Hand-over after the visit to a dealer who fits out 22 to 37 t material handlers for scrap and waste yards.

He wants a five-tine hydraulic orange peel grapple with a powered turning head. He sells about 40 a year, each to one yard. Those yards repair their own machines, so their fitters must be able to reach hoses, valves and pins with hand tools and let off stored pressure first.

What it must do:
- Lift 5.5 t of scrap or bulky waste. The head must stand 12 t in all, because drivers pull at tangled heaps.
- Hold at least 900 litres.
- Bite with at least 30 kN at each tip, at any opening.
- Close within 6 s and open within 5 s.
- Turn without end, a full circle within 8 s when loaded.
- Keep its grip if the engine stops or a hose on the handler bursts.

Size:
- Open: tips on a circle of at least 2.3 m, nothing outside 3.2 m, for his customers' scrap pens.
- Closed: no more than 2.9 m from suspension axis to lowest point.
- Mass up to 2.6 t.

What the handler gives:
- A forked link, 150 mm wide inside, bored 80 mm. An M16 cross bolt 145 mm behind its centre locks the pin.
- Grip circuit: 300 bar, 150 l/min to close, 100 l/min to open, hoses G 3/4. Both lines vent when the valve is centred.
- Turning circuit: 140 bar, 17 l/min, hoses G 1/2. No electric supply.

It works outdoors all year in mud, grit and rain, and gets knocked about.

Our works cost should stay under 25,000 euro. We are a plate and machine shop without a foundry. The mill takes work about half a metre high, and the lathe takes about 600 mm in length.

## Design

**Grip at the closed end**

The bite decides the linkage, so I begin there. One central cylinder with links would be cheap, but it closes all tines together, and a lump on one side would hold the others off. Five cylinders on one supply let each tine stop where it meets the load.

A cylinder can pull a tine shut from inside its pivot or push it shut from outside. With 90 mm bore and 63 mm rod at 300 bar, the push is 30 N/mm² × 6,362 mm² = 191 kN and the pull only 97 kN. I push. The barrel hangs from a pin high in the frame and the rod points down to the tine. The barrel then swings only about 6 degrees, which is kind to its hoses, but the rod faces the scrap and needs a half-round guard.

The rod pin sits 323 mm from the pivot. Over 73 degrees of swing the stroke is 374 mm, and the force's lever is 304 mm open, 323 mm at most and 217 mm shut. Shut is therefore the worst place. Less 6.5 kN of back pressure, 184 kN × 0.217 m = 40 kN m, which is 36.6 kN at a tip 1.09 m away. An 80 mm bore gives 151 kN and barely 30 kN at the tip before any back pressure is taken off, so it fails. A longer lever would bite harder, but every millimetre of stroke also lengthens the shut cylinder, now 830 mm, and with it the frame.

The tube is S355, 107.95 mm outside. At 300 bar its bore sees 30 × (54² + 45²)/(54² − 45²) = 166 MPa. Fully out, the cylinder is 1,204 mm between pins. A 63 mm bar of that length buckles at about 1,080 kN, over five times the push.

**Tines that can be cut and braked**

Cast shells or tips would need patterns and an outside foundry for 200 tines a year, and the cost aim rules that out. I cut the tine from 450 HB wear plate: two 12.7 mm sides, and a 9.5 mm shell and back, each braked into five flat facets. With an S355 web at the top and the tip at the bottom they make a closed box. The tip is flame cut from 76 mm wear plate and its back is milled to a taper.

Open at full pressure, 58 kN m puts a level 85 kN on the tip, 0.69 m below the pivot. The box stays at its thinnest up to about 0.42 m above it; there 85 kN × 0.42 m over a section modulus of about 175 cm³ gives 204 MPa. The plate yields near 1,200 MPa, but the welds are what I watch. Preheating wear plate to 150 °C keeps them from cracking as they cool; their fatigue life at this stress isn't shown and must be worked out.

In the same position the pivot carries 242 kN. Two hardened bushes, 70 mm bore and 50 mm long, share it at about 41 MPa. The pivot pin is 42CrMo4, quenched and tempered, and greased from its head. Taken between the middles of bush and boss, 121 kN × 51 mm bends it with about 185 MPa.

At the open end the rod's 97 kN pull drives the tine's horns into a stop with 195 kN. That stop is 15.9 mm wear plate with a rib behind it from cheek to cheek. At the closed end the heel meets a bolted pad on a shim, and after 0.8 mm more stroke the piston lands on the gland. The shim is chosen at assembly.

**Turning under 12 t**

A separate rotator would stack its own housing and height on the frame. I build the head round a bought ball slewing ring instead, with outer teeth and a hole through the middle. Ten M20 bolts pass through the lug's flange and the head plate into the inner race, so the load doesn't bend the head plate. At 12 t each takes 118 kN/10 = 12 kN.

An orbital motor of 315 cm³ gives 620 N m at 140 bar. Sixteen teeth on 84 make that 3,255 N m, or about 3.1 kN m after losses. At 17 l/min the motor turns at 54 rpm and the frame at 10 rpm. A 5.5 t load 2 m across and the grapple together have an inertia near 3,000 kg m², so full speed takes about a second. A cross-port relief valve on the motor softens the stop.

Endless turning rules out plain hoses for the grip lines. They run down a swivel in the ring's centre: a hard-chromed spool hangs from the lug, and its housing turns with the frame. The housing's torque arm floats, so only the guide rings centre it.

**Keeping hold**

A distributor screwed under the swivel splits both lines into five. Its pilot-operated holding valve locks the closing oil, and a 1.4 l accumulator on the locked side follows the load as it settles. From 120 bar gas it gives 1.4 × (1 − 120/300) = 0.84 l, or 26 mm on all five pistons. A tine prised back yields at 320 bar. A 20 bar valve in the opening line keeps open tines from sagging.

Each cylinder has a burst valve that shuts at 80 l/min. When one tine opens alone it sends back almost twice what it takes in, so a 30 l/min flow valve keeps that return at 59 l/min.

Ten hoses run inside the frame behind five bolted covers. The four lines from the handler end at couplings in a plate behind the head. A needle valve and a test point let a fitter drain the accumulator's oil and see that its pressure is gone. They don't reach the opening side, where up to 20 bar can stay. A second needle valve lets that oil through a hose into a can, since no free face of the distributor lies over the opening line, and a second test point reads it. With the tines shut about 1 l is trapped there, and it gives up only 1,000 cm³ × 20/14,000 = 1.4 cm³, plus a little from the hoses. The valve is for use with the engine off and the tines shut, because open ones sag once that oil is let off.

**A frame taller than the mill**

Five bays, each two 12.7 mm cheeks, hang from a 31.75 mm flange. High-strength plate would save mass, but its welds tire no later and it costs more, so I take S355. The welded frame is 1.2 m tall and won't go under the spindle. Each bay is therefore welded first and its bosses are bored in line on the mill. The ring's seat is milled in the loose flange, and after welding the ring is bedded in 2 mm of epoxy grout. The tine's spine is bored before its shell goes on. The suspension pin, at 675 mm, is too long for our 600 mm lathe and must be shortened or turned outside.

Assembly starts in the middle and works outwards: swivel, distributor, valves and accumulator; ring, head plate, lug and motor; cylinders with their hoses; tines and pins; covers and hoods. A cover comes off with two M16 bolts, and a catch holds it meanwhile.

**Against the brief**

- 5.5 t, 12 t on the head: the payload asks 10.8 kN × 0.41 m = 4.4 kN m of each shut tine, against 40. Lug bolts hold, at 12 kN against a proof load of 203 kN for M20 in class 10.9. The frame's welds must be worked out, the ring's rating confirmed and the whole proof-loaded: to be tested.
- 900 litres: I estimate about 950, with the gaps between the tines closed off flat. That is too close to call, so the volume must be worked out from the model; to be tested.
- 30 kN at the tip: met, 36.6 kN at the worst angle, before friction.
- Close and open: met, 11.9 l at 150 l/min is 4.8 s of 6, and 6.1 l at 100 l/min is 3.6 s of 5.
- Turning: endless, through the swivel. A full turn is met by calculation for a load 2 m across, between 6 and 7 s of the 8, with the start; a longer load takes more time.
- Grip kept with the engine off or a handler hose burst: the holding valve does it; to be tested.
- Tips on 2.60 m (at least 2.3), outside 2.81 m (at most 3.2): both met.
- Closed height below the suspension axis: met, 2.55 m of 2.9 m.
- Link and hoses: met, with a lug 149 mm wide, a 79.8 mm pin cross-drilled for the M16 bolt, and couplings G 3/4 and G 1/2.
- Mass: met by estimate. My target is 2,075 kg. With the plate gauges we stock, the pieces add up to nearer 2,280 kg. Both are under 2.6 t.
- Access with hand tools: covers, valves and pins are reachable; a worn bush still needs a press. To be tried with a fitter. Letting off stored pressure is met on both sides, each with its own needle valve and test point.
- Mud, grit, rain and knocks: not shown. Pivots have dust seals and rods wipers, but the cylinder eyes rely on grease and need seals; to be tried in a yard.
- Cost: not costed, and it must be, against 25,000 euro, before release. Cut and braked plate, S355 and the grouted ring serve it.

Weak spots still open: the shut shells stay 19 mm apart at their closest, with wide gaps higher up, so fine material runs out; the dealer has yet to say whether that suits his yards. The cylinders have no cushions, so the shock at the stops must be measured. A closing shim that is too thick loads the frame with up to 40 kN m / 0.1 m = 400 kN, and the stop plate's welds must be worked out for that. The five closing hoses share one gallery, so a burst inside the frame can also drain the neighbours; how far the burst valves limit that must be tested. That last one can't stand, because it can drop the load: each cylinder must hold its own oil when any closing hose bursts, and that oil must still have its relief, its bleed and a test point that reads it. That need is missed. Still to be worked out are a lock fixed to each barrel, the pilot line that opens it, where its relief and bleed lead, how the accumulator still feeds the cylinder, and the room for all this in the narrow top of the bay.

The model that follows doesn't have these locks, and that holds up its release.

design.py (build123d, millimetres) builds the pieces and their assembly, and ends with product, the parts list, where each made piece names the folder of its shop programs. Its other words: bodies: what moves as one, the first standing still; joins: how the copies of a body hold; joints: a tree, each at 0 in the pose drawn; holds_by: the pair that keeps a setting, or hand, or load; flexible: thin and springy; stops: copies that meet at the end of a range; loops: pins that close a linkage; couples: gears, screws, belts and cables; cables: drawn only; order: each copy with the way it comes from, and how far; show: about six seconds of the product at work; stands: false if it is held, hung or bolted down; mounted: what a wall, door or bench holds; part_of: the larger machine; digs: goes into the ground; in_place: wound, tied or threaded where it sits; yearly: how many are made in a year; spec: the ratings, loads, sizes and flows of such a product; drives: what moves each axis; tools: tool points with their payload. Part 1 of 3:

FILE: design.py
"""Five-tine hydraulic orange peel grapple with a powered slewing head, 5.5 t, 300 bar; drawn fully open."""

import functools
import math
from typing import NamedTuple

from build123d import *


# Heights count from the top of the frame flange. In a bay x runs outward and y along the pins.
HANG = 1768  # the flange above the floor, when the open tips touch it
TINES = 5
SECTOR = 360 / TINES
FIRST_BAY = 90  # one tine points to the rear
CLOSE = 73  # swing of a tine from open to shut
FIT_UP = 0.1  # root gap between cut edges that are welded

# Plates
T5, T6, T8, T10, T13, T16, T19, T32, T38, T76 = 4.76, 6.35, 7.94, 9.53, 12.7, 15.88, 19.05, 31.75, 38.1, 76.2


class Thread(NamedTuple):
    d: float
    pitch: float
    core: float  # tap drill


M10, M12, M16, M20, M24 = Thread(10, 1.5, 8.5), Thread(12, 1.75, 10.2), Thread(16, 2, 14), Thread(20, 2.5, 17.5), Thread(24, 3, 21)
M10X1, M27X2, M36X2, M36X3, M100X2 = Thread(10, 1, 9), Thread(27, 2, 25), Thread(36, 2, 34), Thread(36, 3, 33), Thread(100, 2, 98)
G14, G38, G12, G34 = Thread(13.157, 1.337, 11.8), Thread(16.662, 1.337, 15), Thread(20.955, 1.814, 19), Thread(26.441, 1.814, 24.5)  # ISO 1179 ports


class Drilling(NamedTuple):
    """A drilled hole, its depth to the shoulder; tapped to thread_depth if it has a thread."""
    at: tuple
    along: tuple
    d: float
    depth: float
    thread: Thread = None
    thread_depth: float = 0


class Round(NamedTuple):
    """A turned shape: outside and inside as (diameter, z), z rising; grooves and inner recesses as (diameter, from, to)."""
    outside: list
    inside: list = ()
    grooves: list = ()
    recesses: list = ()


class Cavity(NamedTuple):
    """The seat of a screw-in valve: its thread, then bores as (diameter, depth), each entered over a cone."""
    thread: Thread
    thread_depth: float
    bores: list


class Strip:
    """A plate braked along parallel lines. path: the sharp corners of its underside in plane; the metal lies to its left."""

    def __init__(self, path, t, r, plane=Plane.XZ):
        self.t, self.r, self.k = t, r, 0.43 if r <= 3 * t else 0.5
        ways = [Vector(*b) - Vector(*a) for a, b in zip(path, path[1:])]
        self.lengths, self.starts, self.bends = [w.length for w in ways], [0], []
        for before, after in zip(ways, ways[1:]):
            angle = math.atan2(before.cross(after).Z, before.dot(after))
            setback = (r + t if angle > 0 else r) * math.tan(abs(angle) / 2)
            begin = self.starts[-1] + before.length - setback
            end = begin + abs(angle) * (r + self.k * t)
            self.bends.append((begin, end, math.degrees(angle)))
            self.starts.append(end - setback)
        self.length = self.starts[-1] + self.lengths[-1]
        self.place = Location(plane) * Location(Plane(origin=path[0], x_dir=ways[0], z_dir=(-ways[0].Y, ways[0].X, 0)))

    def edge(self, widths):
        """One long edge of the blank, with a width at each corner of the path."""
        spots = [(0,), *(bend[:2] for bend in self.bends), (self.length,)]
        return [(u, w) for spot, w in zip(spots, widths) for u in spot]


def polar(r, angle):
    return r * math.cos(math.radians(angle)), r * math.sin(math.radians(angle))


def circle_of(count, r, first=0):
    return [polar(r, first + 360 * k / count) for k in range(count)]


def turned_by(point, angle):
    c, s = polar(1, angle)
    return (point[0] * c - point[1] * s, point[0] * s + point[1] * c, *point[2:])


def beside(path, gap):
    """The path moved to its left by gap."""
    ways = [(Vector(*b) - Vector(*a)).normalized() for a, b in zip(path, path[1:])]
    lefts = [Vector(-w.Y, w.X) for w in ways]
    pairs = zip([lefts[0], *lefts], [*lefts, lefts[-1]])
    return [tuple(Vector(*p) + (a + b) * (gap / (1 + a.dot(b))))[:2] for p, (a, b) in zip(path, pairs)]


def between(a, b, value, axis=1):
    """The point on the line from a to b whose coordinate on that axis is value."""
    share = (value - a[axis]) / (b[axis] - a[axis])
    return tuple(p + share * (q - p) for p, q in zip(a[:2], b[:2]))


def crossing(a, b, c, d):
    """Where the line through a and b meets the line through c and d."""
    first, second, apart = Vector(*b) - Vector(*a), Vector(*d) - Vector(*c), Vector(*c) - Vector(*a)
    return tuple(Vector(*a) + first * (apart.cross(second).Z / first.cross(second).Z))[:2]


def both_sides(edge, axis=1):
    """An edge and its mirror image, as one outline; axis is the coordinate that changes sign."""
    return [*edge, *(tuple(-v if k == axis else v for k, v in enumerate(p)) for p in reversed(edge) if p[axis])]


def tapped(at, along, thread, depth, through=False):
    return Drilling(at, along, thread.core, depth if through else depth + 3 * thread.pitch, thread, depth)


def stepped(*steps, edge=1.0):
    """A turned contour from (diameter, from, to) steps with its outer corners chamfered; a negative edge makes it a bore."""
    way, size, line = math.copysign(1, edge), abs(edge), []
    for k, (d, z0, z1) in enumerate(steps):
        low = k == 0 or way * (d - steps[k - 1][0]) > 2 * size
        high = k == len(steps) - 1 or way * (d - steps[k + 1][0]) > 2 * size
        line += [(d - 2 * edge, z0), (d, z0 + size)] if low else [(d, z0)]
        line += [(d, z1 - size), (d - 2 * edge, z1)] if high else [(d, z1)]
    return line


UP, DOWN = (0, 0, 1), (0, 0, -1)

PIVOT = (450, -1080)
LEVER = (220, 237)  # the rod pin, from the pivot
ANCHOR = (290, -105)  # the upper cylinder pin
ROD_PIN = (PIVOT[0] + LEVER[0], PIVOT[1] + LEVER[1])
CYLINDER_SHUT = math.dist(ANCHOR, ROD_PIN)
STROKE = math.dist(ANCHOR, [p + v for p, v in zip(PIVOT, turned_by(LEVER, -CLOSE))]) - CYLINDER_SHUT
PIVOT_D, PIN_D, PIN_PLAY = 70, 50, 0.2
PRESS = 0.09  # oversize of a pressed bush; its bore closes by 0.07
PIN_HEAD, PIN_TAIL, PIN_RELIEF = 16, 34, 5
PIN_FLOAT = 0.5  # the nut seats on the pin's shoulder and does not draw the fork together
PIVOT_HEAD_D, PIVOT_FLATS, PIN_HEAD_D, PIN_FLATS = 94, 80, 74, 60
LOCK_PLAY = 1
WASHER_T, WASHER_BORE, PIVOT_WASHER_D, PIVOT_WASHER_T, NUT_H = 5, 37, 90, T6, 25

# Tine, from its pivot
SIDE_IN = 80
SIDE_OUT = SIDE_IN + T13
DOUBLER_T, SHELL_T = T10, T10
ROOT_R, STOP_FACE = 74, 80
PAD_T, PAD_SHIM_T = T13, 2.66  # the closing stop; a shim 0.5 thicker keeps the tip 5 further open
HORN = STOP_FACE + PAD_T + PAD_SHIM_T  # the opening stop
SHELL_FACE = beside([(340, 80), (535, 122), (715, 50), (818, -78), (860, -265), (848, -686)], -SHELL_T)  # the side that grips
SHELL = Strip(SHELL_FACE, SHELL_T, 40)
SHELL_BACK = beside(SHELL_FACE, SHELL_T + FIT_UP)
SHELL_HALF = (118, 142, 236, 306, 307, 11)  # shut, neighbouring shells stay 19 apart
SHELL_CORNER = (145, 340)  # the widest place: along the fourth facet, half width
BACK_FACE = beside([(721, 277), (797, 216), (905, 64), (944, -38), (950, -130), (939, -510)], -T10)
BACK = Strip(BACK_FACE, T10, 30)
BACK_HALF = 104
SIDE_TOP = [(-HORN, 180, 10), (70, 305, 40), (544, 375, 400)]
ROOT = [(-HORN, 66), (-ROOT_R, 45), (*polar(ROOT_R / math.cos(math.radians(CLOSE / 2)), 180 + CLOSE / 2), ROOT_R),
        *(turned_by(p, CLOSE) for p in ((-ROOT_R, -76), (-STOP_FACE, -87), (-STOP_FACE, -178, 8))), (334, 10, 10)]  # ends in the heel, the closing stop
LOCK_DOUBLER_TOP = [(515, 206, 90), (352, 196, 60), (305, 225, 30), (296, 305, 45), (150, 288, 45), (110, 200, 40), (-30, 150, 30)]
PLAIN_DOUBLER_TOP = [(505, 208, 90), (-40, 115, 30)]
WEB = Strip([between(*SHELL_BACK[:2], 390, 0), (410, 320), (590, 316), (714, 262.4)], T6, 20)  # from the shell to the back's edge
FLOOR = Strip([(153, -118), (330, 12), (335, 86)], T6, 20)
TIP_WAY = (Vector(*SHELL_BACK[5]) - Vector(*SHELL_BACK[4])).normalized()  # the tip lies on the shell's last facet
TIP_SHOULDER = [(BACK_FACE[5][0] + k * TIP_WAY.Y, BACK_FACE[5][1] - FIT_UP - k * TIP_WAY.X) for k in (0, 1)]
TIP_HEEL = crossing(*SHELL_BACK[4:], *TIP_SHOULDER)
TIP_T, TIP_L, TIP_END, TIP_END_HALF, TIP_TAPER = T76, 179, 40, 9, 15
GUSSET_TOP, GUSSET_RIDGE, GUSSET_CORNER = (*SHELL_BACK[3], SIDE_OUT), (888, -280, SIDE_OUT), (*SHELL_BACK[4], 285)
GUSSET_FOOT = (*between(*SHELL_BACK[4:], TIP_HEEL[1] + 6), SIDE_OUT)
HUB_D, HUB_HALF, HUB_BORE = 112, SIDE_OUT + DOUBLER_T + 7, 78
PIVOT_BUSH_D, PIVOT_BUSH_L, DUST_SEAL_L = 85, 50, 7
SHIM_T, SHIM_D = 2.66, 110  # thinner or thicker shims set the side play
BOSS_D, BOSS_SPIGOT = 86, 70  # bosses of the cylinder pins
ROD_DOUBLER_T, ROD_DOUBLER_EDGE = T13, [(150, 125, 25), (300, 145, 25), (290, 307, 69), (150, 307, 69)]  # doubler of the rod pin, inside each side

FLANGE_T, FLANGE_FLATS, FLANGE_HOLE, SEAT = T32, 794, 200, 2
BED_T = 2  # the welded frame is too tall for the mill: the ring's seat is milled first, and the ring is bedded flat in grout
SEAT_FLOOR = SEAT + BED_T
CHEEK_T = T13
CHEEK_IN = HUB_HALF + 3
CHEEK_OUT = CHEEK_IN + CHEEK_T
NECK_IN = SIDE_OUT - CHEEK_T  # the bay narrows to the top, where it takes the same short pin as the tine
FRAME_FOOT, BASE_T = -1197, T16
CHEEK_FACE = [(-FLANGE_T, NECK_IN), (-200, NECK_IN), (-740, CHEEK_IN), (FRAME_FOOT, CHEEK_IN)]
CHEEKS = {1: Strip(beside(CHEEK_FACE, -CHEEK_T), CHEEK_T, 50, Plane.ZY), -1: Strip([(z, -y) for z, y in CHEEK_FACE], CHEEK_T, 50, Plane.ZY)}
SHOULDER = (645, -497)
STOP_X, STOP_TOP = PIVOT[0] - HORN - 0.1, -900
STOP_BACK = STOP_X - T16
RIB_T, RIB_W, RIB_Z = T13, 80, STOP_TOP - 25  # behind the stop plate, where the horn bears
PAD_HALF, PAD_H, PAD_BOLTS = 103, 50, [(y, FRAME_FOOT + 30) for y in (-45, 45)]
BASE_TOP = FRAME_FOOT + BASE_T
CHEEK_EDGE = [(185, -FLANGE_T), (385, -FLANGE_T), (*SHOULDER, 50), (576, -660, 300), (563, FRAME_FOOT, 113), (STOP_BACK + FIT_UP, FRAME_FOOT),
              (STOP_BACK + FIT_UP, BASE_TOP), (230, BASE_TOP), (230, -950, 100), (410, -520, 520)]
GUARD_FACE = beside([(384, -FLANGE_T - 6), (SHOULDER[0] - 6, SHOULDER[1]), (614, -568)], -T8)
GUARD = Strip(GUARD_FACE, T8, 20)
GUARD_SLOT, GUARD_ARCH = (38, 52, 22), (22, 140)  # slot: along, length, width; arch: height, width
ANCHOR_T, ANCHOR_EDGE = T19, [(196, -FLANGE_T), (356, -FLANGE_T), (356, -172, 60), (260, -172, 30)]  # doubler of the upper pin
PIVOT_BOSS_D, PIVOT_BOSS_H, PIVOT_SPIGOT, PIVOT_SLOT = 156, 20, 100, 12
BRIDGE_R, BRIDGE_BAR = 304, (-1158, -1119)
COVER_RIDGE, COVER_CREASE, COVER_KNEE = 393, 5, -588
COVER_EDGE = [(103, -FLANGE_T - 2), (146, -197), (122, COVER_KNEE)]
COVER_FOOT, COVER_ANKLE, COVER_FOOT_HALF, COVER_TONGUE = (302, -1004), -960, 50, (25, 40)
COVER_BOLTS = [(352, -50), (352, 50)]
COVER_DROP = 8  # unbolted, a cover sinks so far: its shoulders stand on the ledge and its tab hooks over the catch
LEDGE_TOP, LEDGE_R, LEDGE_SLOT = COVER_FOOT[1] - COVER_DROP, (282, 324), (295.5, 303)
BRIDGE_TOP = LEDGE_TOP - T10
TAB_FOOT, TAB_SLOT = -FLANGE_T - T16, (341, 362, 16)  # slot: from, to, width

# Cylinder 90/63, along z from the upper pin, ports toward +x
BORE, ROD_D, TUBE_D, TUBE_WALL, SLEEVE_D = 90, 63, 107.95, 9.525, 124  # the wall is that before boring; 166 MPa in the tube at 300 bar
GLAND_BORE, LEAD_IN = 92, 30  # the piston's seals pass the port untouched, and enter the tube over a cone of that angle
EYE_R, EYE_NECK, EYE_NECK_W, EYE_BORE, EYE_NIPPLE = 48, 75, 74, 60, 15
STUD_L, STUD_RELIEF, ROD_FLATS, ROD_FLATS_L = 48, 4, 55, 25  # the rod eye is screwed in with 1100 N m, about 170 kN against the pull of 97
CAP_PORT, TUBE_START, TUBE_END, SLEEVE_PORT, SLEEVE_END = 96, 132, 590, 616, 705
CAP_HOLLOW, CAP_FLOOR = 82, 114  # a skirt keeps the weld away from the stiff end, and its lip backs the root
WIPER_WALL, WIPER_L, WIPER_MOUTH, WIPER_LIP = 4, 5, 2.5, 2  # ISO 6195 A: the groove's depth and length; how far the retaining lip is opened, and its thickness
CAP_SEAT, SLEEVE_SEAT, SPOT_D = 50, 59, 34  # spot faces of the ports
GLAND_NOSE, GLAND_LAND, GLAND_THREAD, GLAND_END = 589.5, 634, 672, 717
PISTON_L, PISTON_SOCKET, GUIDE_T = 70, 34, 1.55
SPARE_STROKE = 0.8  # left when the heel touches its pad; the frame gives by so much, and the piston lands on the gland's nose
PISTON_AT = round(GLAND_NOSE - SPARE_STROKE - STROKE) - PISTON_L
ROD_START = PISTON_AT + PISTON_L - PISTON_SOCKET
ROD_L = CYLINDER_SHUT - EYE_NECK - ROD_START
PORT_RING, RING_SEAT_D, RING_SEAT_H = (24, 3), 30, 2.3  # O-rings on flat faces, with the pressure inside them
SHROUD_R, SHROUD_FROM, SHROUD_L = 65, 137, 430  # rod guard, back from the rod pin
FORK_IN = T76 / 2 + 0.1
FORK_BOLT, FORK_THROAT, FORK_WEB_AT, FORK_WEB_FROM, FORK_SLOT = 60, 52, 66, 30, (66, 22)

# Slewing ring, gears and motor
MODULE, RING_TEETH, PINION_TEETH, PINION_SHIFT, BACKLASH, ROOT_FILLET = 6, 84, 16, 0.3, 0.3, 2.3
MOTOR_Y = -MODULE * ((RING_TEETH + PINION_TEETH) / 2 + PINION_SHIFT)
RING_D, RING_GAP_D, RING_BORE, RING_H, RING_STEP, RING_FACE = 476, 385, 290, 82, 10, 50
OUTER_BOLTS, INNER_BOLTS, LUG_BOLTS = circle_of(20, 218, 9), circle_of(10, 168, 18), circle_of(10, 168)
HEAD_Z = RING_H + RING_STEP - 2 * SEAT
HEAD_TOP = HEAD_Z + T38
HEAD_R, HEAD_EAR_R = 203, 22
GUARD_BOLTS = [polar(224, a) for a in (0, 45, 135, 180)]
RING_ACCESS, ACCESS_D, GEAR_NIPPLE_Z = OUTER_BOLTS[1], 26, 62  # slewing brings each ring screw under this hole, and each tooth past the nipple
HOOD_BOLTS = [(x, y) for x in (-226, 226) for y in (-158, -122)]
MOTOR_SPIGOT, MOTOR_FLANGE, MOTOR_L, SHAFT_D, SHAFT_FROM, SHAFT_L = 125, 18, 228, 40, 15, 82  # ISO 3019-2 flange 125 B4
MOTOR_BOLTS = circle_of(4, 80, 45)
MOTOR_PORT = (44, 82, 180)
KEY_W, KEY_TOP = 12, 23  # DIN 6885 key 12 x 8
PINION_L, PINION_FACE, PINION_HUB, PINION_WASHER_T = SHAFT_L + 3, 56, 68, T8
PINION_Z = HEAD_TOP - SHAFT_FROM - PINION_L

# Suspension and hoods
HANGER_Z, HANGER_D, HANGER_PLAY = 421, 80, 0.2  # for a carrier's link bored 80
HANGER_LOCK_Y, HANGER_LOCK_D = 145, 17  # the M16 cross bolt in the link's collar keeps the pin from turning and sliding
HANGER_FREE = 3  # so hood and ear only shroud the pin, and stand clear of it all round
POST_D, POST_FLATS, POST_H, POST_SPIGOT, POST_PORT, POST_SEAT = 203.2, 149, 378, 140, 108, 98  # for a carrier's link 150 wide inside
POST_PILOT, POST_RECESS = 8, 3  # the spigot centres the lug in the head plate, its recess the swivel's spool
LUG_R, LUG_BUSH_D, LUG_BUSH_L = 195, 95, 68
HOOD_Y, HOOD_HALF, HOOD_FOLD, HOOD_WING, HOOD_FOOT, HOOD_TOP = -405, 140, 60, 264, 27, 512
HOOD_WING_EDGE = [(HOOD_WING, 42), (HOOD_WING, 148), (112, 152, 10), (112, 370), (62, HOOD_TOP, 10)]  # along the wing, height
WING_END = (HOOD_HALF + polar(HOOD_WING, HOOD_FOLD)[0], HOOD_Y + polar(HOOD_WING, HOOD_FOLD)[1])
HOOD = Strip([(-WING_END[0], WING_END[1]), (-HOOD_HALF, HOOD_Y), (HOOD_HALF, HOOD_Y), WING_END], T10, 22, Plane.XY)
COWL_FACE = [(FIT_UP / 2, 498), (154, 498), (178, 370), (178, HEAD_TOP), (250, HEAD_TOP)]
COWLS = {1: Strip(COWL_FACE, T5, 12), -1: Strip([(-x, z) for x, z in reversed(COWL_FACE)], T5, 12)}
SKIRT_R, SKIRT_FOOT, SKIRT_END, SKIRT_FACETS = 266, 44, -166, 8
SKIRT_FACE = [(-SKIRT_R, SKIRT_END), *(polar(SKIRT_R / math.cos(math.pi / 2 / SKIRT_FACETS), 180 - 180 * (k + 0.5) / SKIRT_FACETS) for k in range(SKIRT_FACETS)), (SKIRT_R, SKIRT_END)]
SKIRT = Strip(SKIRT_FACE, T5, 12, Plane.XY)
EAR_Y, EAR_T = 200, T10
EAR_EDGE = [(170, HEAD_TOP + T6), (281, 182, 10), (281, 258, 20), (218, 388, 30), (0, 524, 150)]
GRIP_COUPLINGS, TURN_COUPLINGS = [(x, HEAD_TOP + POST_PORT) for x in (-243, 243)], [(x, HEAD_TOP + MOTOR_PORT[2]) for x in (-155, 155)]
HANGER_BOSS_D, HANGER_BOSS_H, HANGER_SPIGOT = 148, 27, 110
HANGER_FROM, HANGER_TO = HOOD_Y - HANGER_BOSS_H - HANGER_FREE, EAR_Y + EAR_T + HANGER_BOSS_H + HANGER_FREE
RETAINER_D, RETAINER_H, RETAINER_STUD, NOTCH_D, NOTCH_H, NOTCHES = 94, 22, 30, 9.5, 14, circle_of(6, 48.5, 30)

# Swivel, distributor and accumulator. In the head the closing line (-1) runs at -x, the opening line (1) at +x.
SPOOL_D, SPOOL_END, SPOOL_FLANGE_D, SPOOL_FLANGE_H, SPOOL_WAY, SPOOL_WAY_D = 90, -130, 130, 20, 19, 20
SPOOL_TOP = HEAD_TOP - POST_PILOT + POST_RECESS
SPOOL_SHOULDER = SPOOL_TOP - SPOOL_FLANGE_H
SPOOL_SCREWS = [polar(56, a) for a in (30, 90, 150, 225, 270, 315)]  # uneven, so that the oil ways can only line up
GALLERIES, GALLERY_D, GALLERY_W, WAIST_D, WAIST_HALF, WAIST_RAMP = {-1: -38, 1: -80}, 102, 20, 86, 9, 5
SWIVEL_SEALS, SWIVEL_SEAL_D, SWIVEL_SEAL_W = (-119, -59, 54), 101, 6  # in the housing; they run on the hard chrome of the spool
SWIVEL_GUIDES, SWIVEL_GUIDE_D, SWIVEL_GUIDE_W = (-112, 30), SPOOL_D + 2 * GUIDE_T, 15  # both lie between the seals, in oil
HOUSING_D, HOUSING_NECK, HOUSING_TOP, HOUSING_END, HOUSING_SEAT, HOUSING_BORE = 184, 125, 78, -140, 90, SPOOL_D + 0.4
FEEDS, FEED_R, FEED_D = {-1: 2 * SECTOR, 1: 0}, 66, 16  # the O-rings' seats lie between radius 51 and 81, the housing's face between 46 and 91
VALVE_SIDE = FIRST_BAY + 180  # housing and distributor turn their +x, where the valves sit, to the front cover
CARRIER_D, CARRIER_BOLTS, CARRIER_SCREWS = 280, circle_of(4, 118, 45), circle_of(6, 75, 42)
CARRIER_BUSH_D, CARRIER_FLOAT, CARRIER_LIFT = 24, 1.5, 0.5
BLOCK_FLATS, BLOCK_H = 184, 185
OPEN_LEVEL, VALVE_LEVEL, RELIEF_LEVEL, CLOSE_LEVEL = 159, 113, 67, 27  # above the block's underside
BLOCK_Z = HOUSING_END - BLOCK_H
BLOCK_SCREWS = [polar(70, a) for a in (54, 90, 198, 306)]
THREE_WAY, TWO_WAY = Cavity(M36X2, 17, [(M36X2.core, 33), (31, 65), (28, 77)]), Cavity(M27X2, 15, [(M27X2.core, 35), (23, 46)])
LOAD_PORT = 56  # depth of the holding valve's middle port
STORE_D, STORE_H, STORE_NECK, STORE_NECK_H, STORE_BOLTS = 150, 170, 42, 18, circle_of(2, 84, 162)
HOSE_D, PIPE_D, END_L, PIPE_END_L, ELBOW_H, ELBOW_L = 21, 25, 50, 30, 26, 60
ADAPTER_STUD, ADAPTER_H, FLOW_VALVE_H, BURST_VALVE_H, NUT_REACH = 14, 22, 48, 36, 11  # BS 5200 cones; heights from the port's face to the cone


# Features that many pieces share

def outline(corners):
    """A face from its corners (x, y), or (x, y, radius) where one is rounded."""
    points, ends = [Vector(*c[:2]) for c in corners], []
    with BuildSketch() as face:
        with BuildLine():
            for k, (p, c) in enumerate(zip(points, corners)):
                back, on = (points[k - 1] - p).normalized(), (points[(k + 1) % len(points)] - p).normalized()
                reach = c[2] / math.tan(math.radians(back.get_angle(on) / 2)) if len(c) > 2 else 0
                ends.append((p + back * reach, p + on * reach))
                if reach:
                    TangentArc(*ends[-1], tangent=-back)
            for (_, start), (end, _) in zip(ends, [*ends[1:], ends[0]]):
                Line(start, end)
        make_face()
    return face.sketch


def half_section(shape):
    """The half section of a turned shape, to be revolved about Z."""
    inside = shape.inside or [(0, shape.outside[0][1]), (0, shape.outside[-1][1])]
    with BuildSketch(Plane.XZ) as section:
        Polygon(*((d / 2, z) for d, z in [*shape.outside, *reversed(inside)]), align=None)
        for d, z0, z1 in shape.grooves:
            Polygon((d / 2, z0), (d, z0), (d, z1), (d / 2, z1), align=None, mode=Mode.SUBTRACT)
        for d, z0, z1 in shape.recesses:
            Polygon((0, z0), (d / 2, z0), (d / 2, z1), (0, z1), align=None, mode=Mode.SUBTRACT)
    return section.sketch


def drilled(holes):
    """The metal that drills and taps take out; each begins a little outside, for a round face. Drills over 25 end flat."""
    cuts = []
    for h in holes:
        mouth = h.thread.d if h.thread else h.d
        steps = [(mouth, -2), *([(mouth, h.thread_depth), (h.d, h.thread_depth)] if 0 < h.thread_depth < h.depth else [])]
        steps += [(steps[-1][0], h.depth), (0, h.depth + 0.3 * h.d * (h.d <= 25))]
        with BuildPart() as cut:
            with BuildSketch(Plane.XZ):
                Polygon((0, -2), *((d / 2, z) for d, z in steps), align=None)
            revolve(axis=Axis.Z)
        cuts.append(cut.part.moved(Location(Plane(origin=h.at, z_dir=h.along))))
    return cuts


def braked(blank, strip):
    """The facets and bends of a blank, its first facet lying where it was cut."""
    def cut_across(u, place):
        line = blank.faces()[0].intersect(Edge.make_line((u, -2000, 0), (u, 2000, 0)))
        ys = [v.Y for edge in line.edges() for v in edge.vertices()]
        return Face(Wire.make_polygon([(u, min(ys), 0), (u, max(ys), 0), (u, max(ys), strip.t), (u, min(ys), strip.t)])).moved(place)

    solids, place, last = [], Location(), -2000
    for begin, end, angle in [*strip.bends, (4000, 0, 0)]:
        window = Face(Wire.make_polygon([(last, -2000), (begin, -2000), (begin, 2000), (last, 2000)]))
        solids += [Solid.extrude(facet, (0, 0, strip.t)).moved(place) for facet in blank.intersect(window).faces()]
        if angle:
            centre = strip.t + strip.r if angle > 0 else -strip.r
            bent = [place * Pos(begin, 0, centre) * Rot(0, -angle * f, 0) * Pos(-begin - (end - begin) * f, 0, -centre) for f in (0, 0.5, 1)]
            cuts = [cut_across(begin + (end - begin) * f, at) for f, at in zip((0, 0.5, 1), bent)]
            if abs(cuts[0].area - cuts[2].area) < 0.01:
                solids.append(Solid.revolve(cuts[0], abs(angle), Axis((begin, 0, centre), (0, -angle, 0)).located(place)))
            else:
                solids.append(Solid.make_loft([cut.outer_wire() for cut in cuts]))
            place, last = bent[2], end
    return solids


def lead_in(wide, narrow):
    """The length of the cone between two diameters over which a seal passes."""
    return (wide - narrow) / 2 / math.tan(math.radians(LEAD_IN))


def radial(r, angle, z, d, depth, thread=None, thread_depth=0):
    """A hole toward the z axis."""
    return Drilling((*polar(r, angle), z), (*polar(-1, angle), 0), d, depth, thread, thread_depth)


def wiper_groove(d, end):
    return d + 2 * WIPER_WALL, end - WIPER_LIP - WIPER_L, end - WIPER_LIP


def wiped_bore(d, bore, start, end):
    """The bore for a rod of diameter d; at its end it opens for the wiper's lip."""
    groove = wiper_groove(d, end)[1]
    return [(bore + 2, start), (bore, start + 1), (bore, groove), (d + 2 * WIPER_MOUTH, groove), (d + 2 * WIPER_MOUTH, end)]


def toothed(teeth, shift, first):
    """The outline of an involute gear, 20 degrees; the middle of a tooth lies at the angle first."""
    pressure, pitch = math.radians(20), MODULE * teeth / 2
    base, tip, root = pitch * math.cos(pressure), pitch + MODULE * (1 + shift), pitch - MODULE * (1.25 - shift)
    thick = MODULE * (math.pi / 2 + 2 * shift * math.tan(pressure)) - BACKLASH
    involute = lambda a: math.tan(a) - a
    half = lambda r: math.degrees(thick / 2 / pitch + involute(pressure) - involute(math.acos(min(base / r, 1))))
    low = max(base, root)
    foot = half(low) + (root < base) * math.degrees(ROOT_FILLET / root)
    radii = [low + (tip - low) * f for f in (0, 0.1, 0.3, 0.6, 1)]
    with BuildSketch() as gear:
        with BuildLine():
            for k in range(teeth):
                a, step = first + 360 * k / teeth, 360 / teeth
                for side in (-1, 1):
                    Spline(*(polar(r, a + side * half(r)) for r in radii))
                    if root < base:
                        flank = a + side * half(low)
                        Line(polar(low, flank), polar(root + ROOT_FILLET, flank))
                        TangentArc(polar(root + ROOT_FILLET, flank), polar(root, a + side * foot), tangent=polar(-1, flank))
                ThreePointArc(polar(tip, a - half(tip)), polar(tip, a), polar(tip, a + half(tip)))
                ThreePointArc(polar(root, a + foot), polar(root, a + step / 2), polar(root, a + step - foot))
        make_face()
    return gear.sketch


def flatted(d, flats):
    """A circle with two flats, which face x."""
    with BuildSketch() as face:
        Circle(d / 2)
        Rectangle(flats, 2 * d, mode=Mode.INTERSECT)
    return face.sketch


def make_plate(blank, t, holes=()):
    with BuildPart() as plate:
        extrude(blank, t, dir=UP)
        if holes:
            add(drilled(holes), mode=Mode.SUBTRACT)
    return plate.part


def make_braked(blank, strip):
    with BuildPart() as plate:
        add(braked(blank, strip))
    return plate.part


def make_turned(shape, holes=()):
    with BuildPart() as piece:
        revolve(half_section(shape), Axis.Z)
        if holes:
            add(drilled(holes), mode=Mode.SUBTRACT)
    return piece.part


def boss(d, h, spigot, through, bore):
    """A boss that is welded on a plate, its spigot in the plate's hole."""
    return Round(stepped((spigot, -through, 0), (d, 0, h), edge=1.5), stepped((bore, -through, h), edge=-1))


# Frame

FLANGE_CLEAR = [Drilling((*turned_by(p, FIRST_BAY + SECTOR * (k + 0.5)), FLANGE_T), DOWN, 17.5, FLANGE_T) for k in range(TINES) for p in COVER_BOLTS]
FLANGE_TAPPED = [tapped((*p, FLANGE_T - SEAT_FLOOR), DOWN, thread, FLANGE_T - SEAT_FLOOR, True) for thread, places in ((M16, OUTER_BOLTS), (M12, CARRIER_BOLTS)) for p in places]
FLANGE_SEAT_D = RING_D + 0.3


def frame_flange_blank():
    with BuildSketch() as blank:
        RegularPolygon(FLANGE_FLATS / 2, 2 * TINES, major_radius=False)
        Circle(FLANGE_HOLE / 2, mode=Mode.SUBTRACT)
    return blank.sketch


def make_frame_flange():
    with BuildPart() as flange:
        extrude(frame_flange_blank(), FLANGE_T)
        with Locations((0, 0, FLANGE_T)):
            Cylinder(FLANGE_SEAT_D / 2, 2 * SEAT_FLOOR, mode=Mode.SUBTRACT)  # seat and pilot of the slewing ring
        add(drilled(FLANGE_CLEAR + FLANGE_TAPPED), mode=Mode.SUBTRACT)
    return flange.part


def frame_base_blank():
    arm = (BRIDGE_R + 6 - CHEEK_OUT * math.sin(math.pi / TINES)) / math.cos(math.pi / TINES)
    bay = both_sides([(arm, -CHEEK_OUT), (STOP_BACK, -CHEEK_OUT)])
    with BuildSketch() as blank:
        add(outline([turned_by(p, FIRST_BAY + SECTOR * k) for k in range(TINES) for p in bay]))
        with Locations(*circle_of(TINES, 250, FIRST_BAY + SECTOR / 2)):
            Circle(8, mode=Mode.SUBTRACT)  # drains
    return blank.sketch


def make_frame_base():
    return make_plate(frame_base_blank(), BASE_T)


def cheek_blank(side):
    strip = CHEEKS[side]

    def flat(x, z, *radius):
        top, neck, knee, foot = (corner[0] for corner in CHEEK_FACE)
        sloping = strip.starts[1] + strip.lengths[1] * (neck - z) / (neck - knee)
        return (top - z if z > neck else sloping if z > knee else strip.length + foot - z, x, *radius)

    with BuildSketch() as blank:
        add(outline([flat(*p) for p in CHEEK_EDGE]))
        for centre, spigot in ((ANCHOR, BOSS_SPIGOT), (PIVOT, PIVOT_SPIGOT)):
            with Locations(flat(*centre)):
                Circle(spigot / 2 + FIT_UP, mode=Mode.SUBTRACT)
    return blank.sketch


def make_left_cheek():
    return make_braked(cheek_blank(1), CHEEKS[1])


def make_right_cheek():
    return make_braked(cheek_blank(-1), CHEEKS[-1])


def anchor_doubler_blank():
    with BuildSketch() as blank:
        add(outline(ANCHOR_EDGE))
        with Locations(ANCHOR):
            Circle(BOSS_SPIGOT / 2 + FIT_UP, mode=Mode.SUBTRACT)
    return blank.sketch


def make_anchor_doubler():
    """Welded to cheek and flange under the upper pin's boss, whose 95 kN then act only 11 beside the middle of 32 of plate."""
    return make_plate(anchor_doubler_blank(), ANCHOR_T)


def cylinder_guard_blank():
    half = lambda z: between(*CHEEK_FACE[1:3], z, 0)[1] - 0.6
    neck = math.dist(GUARD_FACE[0], between(*GUARD_FACE[:2], CHEEK_FACE[1][0] - 4))
    (begin, end, _), (height, width) = GUARD.bends[0], GUARD_ARCH
    shoulder, radius = half(GUARD_FACE[1][1] + 12), (width ** 2 / 4 + height ** 2) / (2 * height)
    with BuildSketch() as blank:
        add(outline(both_sides([(0, NECK_IN - FIT_UP), (neck, NECK_IN - FIT_UP), (begin, shoulder), (end, shoulder), (GUARD.length, half(GUARD_FACE[2][1]))])))
        with Locations((GUARD.length - height + radius, 0)):
            Circle(radius, mode=Mode.SUBTRACT)  # the rod guard slides through this arch
        with Locations((GUARD_SLOT[0], 0)):
            SlotOverall(*GUARD_SLOT[1:], mode=Mode.SUBTRACT)  # for the grease gun
    return blank.sketch


def make_cylinder_guard():
    return make_braked(cylinder_guard_blank(), GUARD)


def stop_plate_blank():
    return outline(both_sides([(CHEEK_IN - FIT_UP, FRAME_FOOT), (CHEEK_IN - FIT_UP, STOP_TOP)], 0))


STOP_HOLES = [tapped((*p, T16), DOWN, M12, T16, True) for p in PAD_BOLTS]


def make_stop_plate():
    """Wear plate: the tine's horn meets it with 195 kN when open; at its foot, where the base backs it, it carries the pad."""
    return make_plate(stop_plate_blank(), T16, STOP_HOLES)


def stop_rib_blank():
    return outline(both_sides([(x, CHEEK_IN - FIT_UP) for x in (STOP_BACK - RIB_W, STOP_BACK - FIT_UP)]))


def make_stop_rib():
    """Backs the stop plate from cheek to cheek, so that the horn does not bend them"""
    return make_plate(stop_rib_blank(), RIB_T)


def stop_pad_blank(slotted=False):
    with BuildSketch() as blank:
        with Locations((0, FRAME_FOOT + PAD_H / 2)):
            RectangleRounded(2 * PAD_HALF, PAD_H, 4)
        with Locations(*PAD_BOLTS):
            Circle(7, mode=Mode.SUBTRACT)
            if slotted:
                Rectangle(14, PAD_H, align=(Align.CENTER, Align.MIN), mode=Mode.SUBTRACT)
    return blank.sketch


def make_stop_pad():
    """Renewable wear plate, which the heel meets when the tine shuts empty."""
    return make_plate(stop_pad_blank(), PAD_T)


def make_stop_shim():
    """Slides in from below once the pad's bolts are eased; its thickness is chosen so that the heel touches just before the piston lands."""
    return make_plate(stop_pad_blank(True), PAD_SHIM_T)


def gap_half(r):
    """Half the gap between two bays, at r from the axis."""
    return r * math.tan(math.pi / TINES) - CHEEK_OUT / math.cos(math.pi / TINES) - FIT_UP


def bridge_blank():
    return outline(both_sides([(gap_half(BRIDGE_R), z) for z in (BASE_TOP, BRIDGE_TOP)], 0))


def make_bridge():
    return make_plate(bridge_blank(), T13)


def bridge_bar_blank():
    return outline(both_sides([(gap_half(BRIDGE_R + T13), z) for z in BRIDGE_BAR], 0))


def make_bridge_bar():
    return make_plate(bridge_bar_blank(), T10)


def cover_ledge_blank():
    with BuildSketch() as blank:
        add(outline(both_sides([(r, gap_half(r)) for r in LEDGE_R])))
        with Locations((sum(LEDGE_SLOT) / 2, 0)):
            RectangleRounded(LEDGE_SLOT[1] - LEDGE_SLOT[0], 2 * COVER_TONGUE[0] + 6, 2, mode=Mode.SUBTRACT)
    return blank.sketch


def make_cover_ledge():
    """Caps the bridge; the cover's tongue stands in its slot."""
    return make_plate(cover_ledge_blank(), T10)


def cover_catch_blank():
    tooth, crest, arm = TAB_SLOT[0] + 1, TAB_FOOT - 2, TAB_FOOT - COVER_DROP - 1
    nose = tooth + 4 + (crest - arm) / math.tan(math.radians(30))
    return outline([(tooth - 42, -FLANGE_T), (tooth - 20, -FLANGE_T), (tooth - 20, arm, 3), (tooth, arm), (tooth, crest), (tooth + 4, crest), (nose, arm), (nose, arm - 9, 2), (tooth - 42, arm - 9, 10)])


def make_cover_catch():
    """Hangs under the flange; the cover's tab rides up its ramp and drops 6 behind its tooth"""
    return make_plate(cover_catch_blank(), T10)


PIVOT_BOSS = boss(PIVOT_BOSS_D, PIVOT_BOSS_H, PIVOT_SPIGOT, CHEEK_T, PIVOT_D)
SLOTTED_BOSS_H = PIVOT_BOSS_H + PIVOT_SLOT  # the slot lies above the pin's seat, which is as long as in the plain boss
SLOTTED_BOSS = boss(PIVOT_BOSS_D, SLOTTED_BOSS_H, PIVOT_SPIGOT, CHEEK_T, PIVOT_D)
CYLINDER_BOSS_H = NECK_IN - ANCHOR_T - T76 / 2 - 0.7
CYLINDER_BOSS = boss(BOSS_D, CYLINDER_BOSS_H, BOSS_SPIGOT, ANCHOR_T + CHEEK_T, PIN_D)


def make_plain_boss():
    return make_turned(PIVOT_BOSS)


def make_slotted_boss():
    with BuildPart() as piece:
        revolve(half_section(SLOTTED_BOSS), Axis.Z)
        with Locations((0, 0, SLOTTED_BOSS_H)):
            Box(PIVOT_FLATS + LOCK_PLAY, 2 * PIVOT_BOSS_D, 2 * PIVOT_SLOT, mode=Mode.SUBTRACT)  # keeps the pin from turning
        chamfer(piece.edges().filter_by(GeomType.CIRCLE).filter_by(lambda e: abs(e.radius - PIVOT_D / 2) < 0.01).sort_by(Axis.Z)[-1], 1)
    return piece.part


def make_cylinder_boss():
    """Its collar is welded to the doubler; the seam round its spigot is dressed flush under the pin's head and washer."""
    return make_turned(CYLINDER_BOSS)


def pin_lock_blank():
    with BuildSketch() as blank:
        RectangleRounded(PIN_FLATS + 36, PIN_HEAD_D + 30, 30)
        add(flatted(PIN_HEAD_D + 2, PIN_FLATS + LOCK_PLAY), mode=Mode.SUBTRACT)
    return blank.sketch


def make_pin_lock():
    return make_plate(pin_lock_blank(), T10)


# Service covers: x runs outward midway between two bays

def cover_r(y):
    return COVER_RIDGE - abs(y) * math.tan(math.radians(COVER_CREASE))


COVER_WIDEST = COVER_EDGE[1][0]
COVER = Strip(beside([(cover_r(y), y) for y in (COVER_WIDEST, 0, -COVER_WIDEST)], -T5), T5, 12, Plane.XY)
COVER_SLOPE = [(cover_r(COVER_EDGE[2][0]), COVER_KNEE), (COVER_FOOT[0], COVER_ANKLE)]
COVER_PEAK = between(*COVER_SLOPE, COVER_RIDGE, 0)[1]  # where the crease runs out on the lower panel
COVER_SHIN = Strip(beside([*COVER_SLOPE, (COVER_FOOT[0], COVER_FOOT[1] - COVER_TONGUE[1])], -T5), T5, 12)


def cover_panel_blank():
    begin, end, _ = COVER.bends[0]
    edge = [*((y / math.cos(math.radians(COVER_CREASE)), -z) for y, z in COVER_EDGE[:2]), (COVER_EDGE[2][0], -COVER_KNEE - 1.3), ((end - begin) / 2, -COVER_PEAK - 1.3)]
    return outline([((begin + end) / 2 + u, v) for u, v in both_sides(edge, 0)])


def make_cover_panel():
    return make_braked(cover_panel_blank(), COVER)


def cover_foot_blank():
    (half, tongue), (begin, end, _) = COVER_TONGUE, COVER_SHIN.bends[0]
    peak, shoulder = math.dist(COVER_SLOPE[0], (COVER_RIDGE, COVER_PEAK)), COVER_SHIN.length - tongue
    knee, foot = (0, COVER_EDGE[2][0]), (shoulder, COVER_FOOT_HALF)
    ankle = between(knee, foot, end, 0)[1]
    return outline(both_sides([(-peak, 0), knee, (begin, ankle), (end, ankle), (*foot, 5), (shoulder, half, 2), (COVER_SHIN.length, half, 8)]))


def make_cover_foot():
    """Creased upright at its end, where its tongue enters the ledge."""
    return make_braked(cover_foot_blank(), COVER_SHIN)


COVER_TAB_HOLES = [tapped((*p, T16), DOWN, M16, T16, True) for p in COVER_BOLTS]


def cover_tab_blank():
    back = T5 + FIT_UP + 0.05
    with BuildSketch() as blank:
        add(outline(both_sides([(cover_r(0) - back, 0), (cover_r(76) - back, 76), (COVER_BOLTS[0][0] - 22, 76, 15)])))
        with Locations((sum(TAB_SLOT[:2]) / 2, 0)):
            RectangleRounded(TAB_SLOT[1] - TAB_SLOT[0], TAB_SLOT[2], 2, mode=Mode.SUBTRACT)  # for the tooth of the catch
    return blank.sketch


def make_cover_tab():
    return make_plate(cover_tab_blank(), T16, COVER_TAB_HOLES)


# Tine

SHELL_SEAM = SHELL.r + SHELL_T + FIT_UP


def tine_side_blank():
    inner = [SHELL_BACK[0], *((*p, SHELL_SEAM) for p in SHELL_BACK[1:5]), between(*SHELL_BACK[4:], TIP_HEEL[1] + FIT_UP)]
    back = beside(BACK_FACE, -FIT_UP)
    outer = [back[5], *((*p, BACK.r - FIT_UP) for p in back[4:0:-1]), back[0]]
    with BuildSketch() as blank:
        add(outline([*ROOT, (inner[0][0] - 1, inner[0][1] - 0.2), *inner[1:], *outer, *reversed(SIDE_TOP)]))
        Circle(HUB_D / 2 + FIT_UP, mode=Mode.SUBTRACT)
        with Locations(LEVER):
            Circle(BOSS_SPIGOT / 2 + FIT_UP, mode=Mode.SUBTRACT)
    return blank.sketch


def make_tine_side():
    return make_plate(tine_side_blank(), T13)


def doubler_blank(lock):
    nose = between(*SHELL_BACK[1:3], 556, 0)
    with BuildSketch() as blank:
        add(outline([*ROOT[1:], (SHELL_BACK[0][0] - 1, SHELL_BACK[0][1] - 0.2), (*SHELL_BACK[1], SHELL_SEAM), nose, *(LOCK_DOUBLER_TOP if lock else PLAIN_DOUBLER_TOP)]))
        Circle(HUB_D / 2 + FIT_UP, mode=Mode.SUBTRACT)
        if lock:
            with Locations(LEVER):
                add(flatted(PIN_HEAD_D + 2, PIN_FLATS + LOCK_PLAY), mode=Mode.SUBTRACT)  # keeps the rod pin from turning
    return blank.sketch


def make_lock_doubler():
    return make_plate(doubler_blank(True), DOUBLER_T)


def make_plain_doubler():
    return make_plate(doubler_blank(False), DOUBLER_T)


def shell_blank():
    edge = SHELL.edge(SHELL_HALF)
    edge.insert(7, (SHELL.starts[3] + SHELL_CORNER[0], SHELL_CORNER[1], 20))
    return outline(both_sides(edge))


def make_shell():
    return make_braked(shell_blank(), SHELL)


def tine_back_blank():
    return outline(both_sides([(0, SIDE_OUT - 4), (18, BACK_HALF, 15), (BACK.length - 60, BACK_HALF, 60), (BACK.length, SIDE_OUT)]))


def make_tine_back():
    return make_braked(tine_back_blank(), BACK)


def tine_web_blank():
    with BuildSketch() as blank:
        add(outline(both_sides([(0, SIDE_IN - FIT_UP), (WEB.length, SIDE_IN - FIT_UP)])))
        with Locations((40, 0)):
            Circle(5, mode=Mode.SUBTRACT)  # vents the box while it is welded, and is then welded shut
    return blank.sketch


def make_tine_web():
    """Closes the box of the spine behind the rod eye; it is welded all round, so that no water gets in."""
    return make_braked(tine_web_blank(), WEB)


def tine_floor_blank():
    with BuildSketch() as blank:
        add(outline(both_sides([(0, SIDE_IN - FIT_UP), (FLOOR.length, SIDE_IN - FIT_UP)])))
    return blank.sketch


def make_tine_floor():
    """Closes the root from the heel to the shell, and keeps the load off the rod eye."""
    return make_braked(tine_floor_blank(), FLOOR)


@functools.cache
def gusset(side):
    """The strip and blank of the two-facet gusset that braces a wing of the shell."""
    top, ridge, corner, foot = (Vector(x, side * (y + FIT_UP), z) for x, z, y in (GUSSET_TOP, GUSSET_RIDGE, GUSSET_CORNER, GUSSET_FOOT))
    crease = (corner - ridge).normalized() * side
    plane = Plane(origin=ridge, x_dir=crease.cross(Vector(0, 0, 1)), z_dir=-crease)
    a, b, c = (plane.to_local_coords(p) for p in (top, foot, corner))
    strip = Strip([(a.X, a.Y), (0, 0), (b.X, b.Y)], T6, 20, plane)
    begin, end, _ = strip.bends[0]
    inner, outer = side * 1.0, -c.Z - side * 6
    return strip, outline([(0, -a.Z, 4), (begin, inner), (end, inner), (strip.length, -b.Z, 4), (end, outer), (begin, outer)])


def make_left_gusset():
    return make_braked(gusset(1)[1], gusset(1)[0])


def make_right_gusset():
    return make_braked(gusset(-1)[1], gusset(-1)[0])


TIP_PLACE = Location(Plane(origin=(TIP_HEEL[0], 0, TIP_HEEL[1]), x_dir=(TIP_WAY.X, 0, TIP_WAY.Y), z_dir=(-TIP_WAY.Y, 0, TIP_WAY.X)))
TIP_PLUG_L, TIP_PLUG_HALF = 30, SIDE_IN - 3  # it enters the box of the spine
TIP_HOLES = [Drilling((-TIP_PLUG_L / 2, y, TIP_T), DOWN, 6.8, TIP_T) for y in (-60, -20, 20, 60)]  # for the screws that hold it on the mill; they lie in the plug


def tip_blank():
    return outline(both_sides([(-TIP_PLUG_L, TIP_PLUG_HALF, 4), (0, TIP_PLUG_HALF, 2.5), (0, SIDE_OUT), (TIP_L, TIP_END_HALF, 4)]))


def make_tip():
    with BuildPart() as tip:
        add(make_plate(tip_blank(), TIP_T, TIP_HOLES))
        split(bisect_by=Plane(Location((TIP_L, 0, TIP_END), (0, TIP_TAPER, 0))), keep=Keep.BOTTOM)
    return tip.part


HUB_SEAT = HUB_HALF - DUST_SEAL_L - PIVOT_BUSH_L
HUB = Round(stepped((HUB_D, -HUB_HALF, HUB_HALF)), stepped((PIVOT_BUSH_D, -HUB_HALF, -HUB_SEAT), (HUB_BORE, -HUB_SEAT, HUB_SEAT), (PIVOT_BUSH_D, HUB_SEAT, HUB_HALF), edge=-1))
ROD_BOSS_H = SIDE_IN - FORK_IN - T6 - 0.7
ROD_BOSS = boss(BOSS_D, ROD_BOSS_H, BOSS_SPIGOT, T13, PIN_D)


def make_hub():
    return make_turned(HUB)


def make_rod_boss():
    """Its collar is welded to the rod doubler; the seam round its spigot is dressed flush under the pin's head and washer."""
    return make_turned(ROD_BOSS)


def rod_doubler_blank():
    with BuildSketch() as blank:
        add(outline(ROD_DOUBLER_EDGE))
        with Locations(LEVER):
            Circle(BOSS_D / 2 + FIT_UP, mode=Mode.SUBTRACT)
    return blank.sketch


def make_rod_doubler():
    """Welded all round to the inside of the tine's side, where it holds the boss in line with the rod pin's load"""
    return make_plate(rod_doubler_blank(), ROD_DOUBLER_T)


# Pins and bushes

def bush(bore, d, length, greased=False):
    middle = [(d - 2, length / 2 - 4, length / 2 + 4)] * greased
    return Round(stepped((d + PRESS, 0, length)), stepped((bore, 0, length), edge=-1), middle, [(bore + 2, length / 2 - 3, length / 2 + 3)])


def pin(d, head, grip):
    """Its head lies above z = 0, its thread beyond the grip."""
    outside = stepped((M36X3.d, -grip - PIN_TAIL, -grip), (d - PIN_PLAY, -grip, 0), (head, 0, PIN_HEAD), edge=2)
    return Round(outside, grooves=[(M36X3.d - 4.4, -grip - PIN_RELIEF, -grip)])


EYE_BUSH_L = 76
PIVOT_BUSH, EYE_BUSH, LUG_BUSH = bush(PIVOT_D, PIVOT_BUSH_D, PIVOT_BUSH_L), bush(PIN_D, EYE_BORE, EYE_BUSH_L, True), bush(HANGER_D, LUG_BUSH_D, LUG_BUSH_L)
EYE_BUSH_HOLES = [Drilling((side * (EYE_BORE / 2 - 1), 0, EYE_BUSH_L / 2), (-side, 0, 0), 4, 5) for side in (-1, 1)]
PIVOT_SEAT = CHEEK_OUT + PIVOT_BOSS_H
PIVOT_GRIP, PIN_GRIP = 2 * PIVOT_SEAT + PIN_FLOAT, 2 * SIDE_OUT + PIN_FLOAT
PIVOT_PIN, CYLINDER_PIN = pin(PIVOT_D, PIVOT_HEAD_D, PIVOT_GRIP), pin(PIN_D, PIN_HEAD_D, PIN_GRIP)
GREASE_WAY = -PIVOT_SEAT + HUB_SEAT - 6  # opens into the hub between its bushes, where the pin bends least
PIVOT_PIN_HOLES = [Drilling((0, 0, PIN_HEAD), DOWN, M10X1.core, PIN_HEAD - GREASE_WAY + 2, M10X1, 9), Drilling((0, PIVOT_D / 2, GREASE_WAY), (0, -1, 0), 5, PIVOT_D / 2)]


def make_pin(shape, flats, holes=()):
    with BuildPart() as piece:
        revolve(half_section(shape), Axis.Z)
        with Locations((-flats, 0, 0), (flats, 0, 0)):
            Box(flats, 2 * flats, PIN_HEAD, align=(Align.CENTER, Align.CENTER, Align.MIN), mode=Mode.SUBTRACT)
        if holes:
            add(drilled(holes), mode=Mode.SUBTRACT)
    return piece.part


def make_pivot_pin():
    return make_pin(PIVOT_PIN, PIVOT_FLATS, PIVOT_PIN_HOLES)


def make_cylinder_pin():
    return make_pin(CYLINDER_PIN, PIN_FLATS)


def make_pivot_bush():
    return make_turned(PIVOT_BUSH)


def make_eye_bush():
    return make_turned(EYE_BUSH, EYE_BUSH_HOLES)


def make_lug_bush():
    return make_turned(LUG_BUSH)


def ring_blank(d, hole):
    with BuildSketch() as blank:
        Circle(d / 2)
        Circle(hole / 2, mode=Mode.SUBTRACT)
    return blank.sketch


def thrust_shim_blank():
    return ring_blank(SHIM_D, PIVOT_D + 0.5)


def make_thrust_shim():
    return make_plate(thrust_shim_blank(), SHIM_T)


def pivot_washer_blank():
    return ring_blank(PIVOT_WASHER_D, WASHER_BORE)


def make_pivot_washer():
    return make_plate(pivot_washer_blank(), PIVOT_WASHER_T)


# Cylinder

EYE_HOLES = [Drilling((-EYE_R, EYE_NIPPLE, T76 / 2), (1, 0, 0), M10X1.core, 12, M10X1, 8), Drilling((-EYE_R, EYE_NIPPLE, T76 / 2), (1, 0, 0), 5, 26)]
FORK_HOLES = [tapped((0, FORK_BOLT, T76), DOWN, M10, 21), tapped((0, FORK_BOLT, 0), UP, M10, 21)]
STUD_END = EYE_NECK + STUD_L

STUD = Round([(M36X2.d, EYE_NECK), (M36X2.d, STUD_END - 2), (M36X2.d - 4, STUD_END)], grooves=[(M36X2.d - 3, EYE_NECK, EYE_NECK + STUD_RELIEF)])


def eye_blank(stock=0):
    """With stock it has a tail, from which the rod eye's stud and shoulder are turned."""
    with BuildSketch() as blank:
        tail = [(M36X2.d / 2 + stock, STUD_END + stock), (M36X2.d / 2 + stock, EYE_NECK + stock), (EYE_NECK_W / 2, EYE_NECK + stock)] if stock else []
        add(outline(both_sides([*tail, (EYE_NECK_W / 2, EYE_NECK), (EYE_R, 30), (EYE_R, 0)], 0)))
        Circle(EYE_R)
    return blank.sketch


def make_eye():
    with BuildPart() as eye:
        extrude(eye_blank(), T76)
        Hole(EYE_BORE / 2)
        chamfer(eye.edges().filter_by(GeomType.CIRCLE).filter_by(lambda e: abs(e.radius - EYE_BORE / 2) < 0.01), 1)
        add(drilled(EYE_HOLES), mode=Mode.SUBTRACT)
    return eye.part


def make_rod_eye():
    """Screwed into the rod, shoulder to shoulder, with thread locker; the rod guard's fork is bolted to its sides."""
    with BuildPart() as eye:
        add(make_eye())
        with Locations(Location((0, 0, T76 / 2), (-90, 0, 0))):
            add(make_turned(STUD))
        add(drilled(FORK_HOLES), mode=Mode.SUBTRACT)
    return eye.part


CAP_END = TUBE_START + 10
CAP = Round(stepped((TUBE_D, EYE_NECK, TUBE_START), (BORE - 0.2, TUBE_START, CAP_END), edge=2),
            [(0, EYE_NECK), (0, CAP_FLOOR), (CAP_HOLLOW - 10, CAP_FLOOR), (CAP_HOLLOW, CAP_FLOOR + 5), (CAP_HOLLOW, CAP_END)])
CAP_PORT_HOLES = [Drilling((CAP_SEAT, 0, CAP_PORT), (-1, 0, 0), G12.core, 22, G12, 17), Drilling((CAP_SEAT, 0, CAP_PORT), (-1, 0, 0), 12, CAP_SEAT)]
CAP_WAY = Drilling((0, 0, CAP_END), DOWN, 14, CAP_END - CAP_PORT + 6)
SLEEVE_BORE_END = GLAND_THREAD - 8
SLEEVE = Round(stepped((SLEEVE_D, TUBE_END, SLEEVE_END), edge=1.5),
               [(GLAND_BORE, TUBE_END), (GLAND_BORE, SLEEVE_BORE_END - 6),
                (GLAND_BORE + 4, SLEEVE_BORE_END), (M100X2.d, SLEEVE_BORE_END), (M100X2.d, SLEEVE_END - 1), (M100X2.d + 2, SLEEVE_END)],
               recesses=[(M100X2.d + 0.6, SLEEVE_BORE_END, SLEEVE_BORE_END + 5)])
SLEEVE_PORT_HOLE = Drilling((SLEEVE_SEAT, 0, SLEEVE_PORT), (-1, 0, 0), G12.core, 17, G12, 17)
BACK_UP_T = 1.4  # a back-up ring lies on the air side of the gland's O-ring
GLAND_RING = (GLAND_BORE - 6.4, GLAND_LAND + 8, GLAND_LAND + 13 + BACK_UP_T)
BACK_UP_AT = GLAND_RING[2] - BACK_UP_T
SEAL_L, SEAL_GROOVE = 10, 10.5
ROD_GUIDE, ROD_SEAL, WIPER = (ROD_D + 2 * GUIDE_T, GLAND_LAND + 10, GLAND_LAND + 35), (ROD_D + 15, GLAND_THREAD + 8, GLAND_THREAD + 8 + SEAL_GROOVE), wiper_groove(ROD_D, GLAND_END)
GLAND = Round(stepped((76, GLAND_NOSE, GLAND_LAND), (GLAND_BORE - 0.1, GLAND_LAND, GLAND_THREAD), (M100X2.d, GLAND_THREAD, SLEEVE_END), (118, SLEEVE_END, GLAND_END), edge=1.5),
              wiped_bore(ROD_D, ROD_D + 0.4, GLAND_NOSE, GLAND_END), [GLAND_RING, (M100X2.d - 3, SLEEVE_END - 4, SLEEVE_END)], [ROD_GUIDE, ROD_SEAL, WIPER])
GLAND_HOLES = [Drilling((*p, GLAND_END), DOWN, 8, 7) for p in circle_of(4, 44, 45)]  # for a pin spanner
PISTON_SEALS, PISTON_GUIDE, PISTON_SCREW_SEAT = [(75, 7, 7 + SEAL_GROOVE), (75, PISTON_L - 7 - SEAL_GROOVE, PISTON_L - 7)], (BORE - 2 * GUIDE_T, 25, 45), 21
PISTON_FLOOR = PISTON_L - PISTON_SOCKET
PISTON_RING = (ROD_D + 4.7, PISTON_FLOOR + 7, PISTON_FLOOR + 11)  # seals on the rod against pressure from either side
PISTON = Round(stepped((BORE - 0.5, 0, PISTON_L)),
               [(34, 0), (32, 1), (32, PISTON_SCREW_SEAT), (21, PISTON_SCREW_SEAT), (21, PISTON_FLOOR),
                (ROD_D + 0.05, PISTON_FLOOR), (ROD_D + 0.05, PISTON_L - 1), (ROD_D + 2.05, PISTON_L)], [*PISTON_SEALS, PISTON_GUIDE], [PISTON_RING])
ROD_LEAD, TUBE_LEAD = 2, (GLAND_BORE - BORE) / 2
BEVELS = [(TUBE_D - mouth) / 2 - 1 for mouth in (BORE, GLAND_BORE)]  # both butt welds go through the whole wall, over a root face of 1
ROD_LAND = ROD_D - 0.05  # the chrome makes it up
ROD = Round([(ROD_LAND - 2 * ROD_LEAD, 0), (ROD_LAND, lead_in(2 * ROD_LEAD, 0)), (ROD_LAND, ROD_L)])
TUBE = Round([(TUBE_D - 2 * BEVELS[0], TUBE_START), (TUBE_D, TUBE_START + BEVELS[0]), (TUBE_D, TUBE_END - BEVELS[1]), (TUBE_D - 2 * BEVELS[1], TUBE_END)],
             [(BORE, TUBE_START), (BORE, TUBE_END - lead_in(GLAND_BORE, BORE)), (GLAND_BORE, TUBE_END)])
ROD_HOLES = [tapped((0, 0, 0), UP, M20, 46), tapped((0, 0, ROD_L), DOWN, M36X2, STUD_L + 3)]


def make_ported(shape, ports, spot, holes=()):
    """A turned piece with spot-faced ports on its side, and further holes."""
    with BuildPart() as piece:
        revolve(half_section(shape), Axis.Z)
        for port in ports:
            with BuildSketch(Plane(origin=port.at, z_dir=port.along)):
                Circle(spot / 2)
            extrude(amount=-10, mode=Mode.SUBTRACT)
        add(drilled([*ports, *holes]), mode=Mode.SUBTRACT)
    return piece.part


def make_cylinder_cap():
    return make_ported(CAP, CAP_PORT_HOLES[:1], SPOT_D, [CAP_PORT_HOLES[1], CAP_WAY])


def make_cylinder_sleeve():
    return make_ported(SLEEVE, [SLEEVE_PORT_HOLE], SPOT_D)


def make_cylinder_tube():
    return make_turned(TUBE)


def make_gland():
    """Its nose ends the stroke and takes the piston's thrust; it is screwed home with thread locker."""
    return make_turned(GLAND, GLAND_HOLES)


def make_piston():
    return make_turned(PISTON)
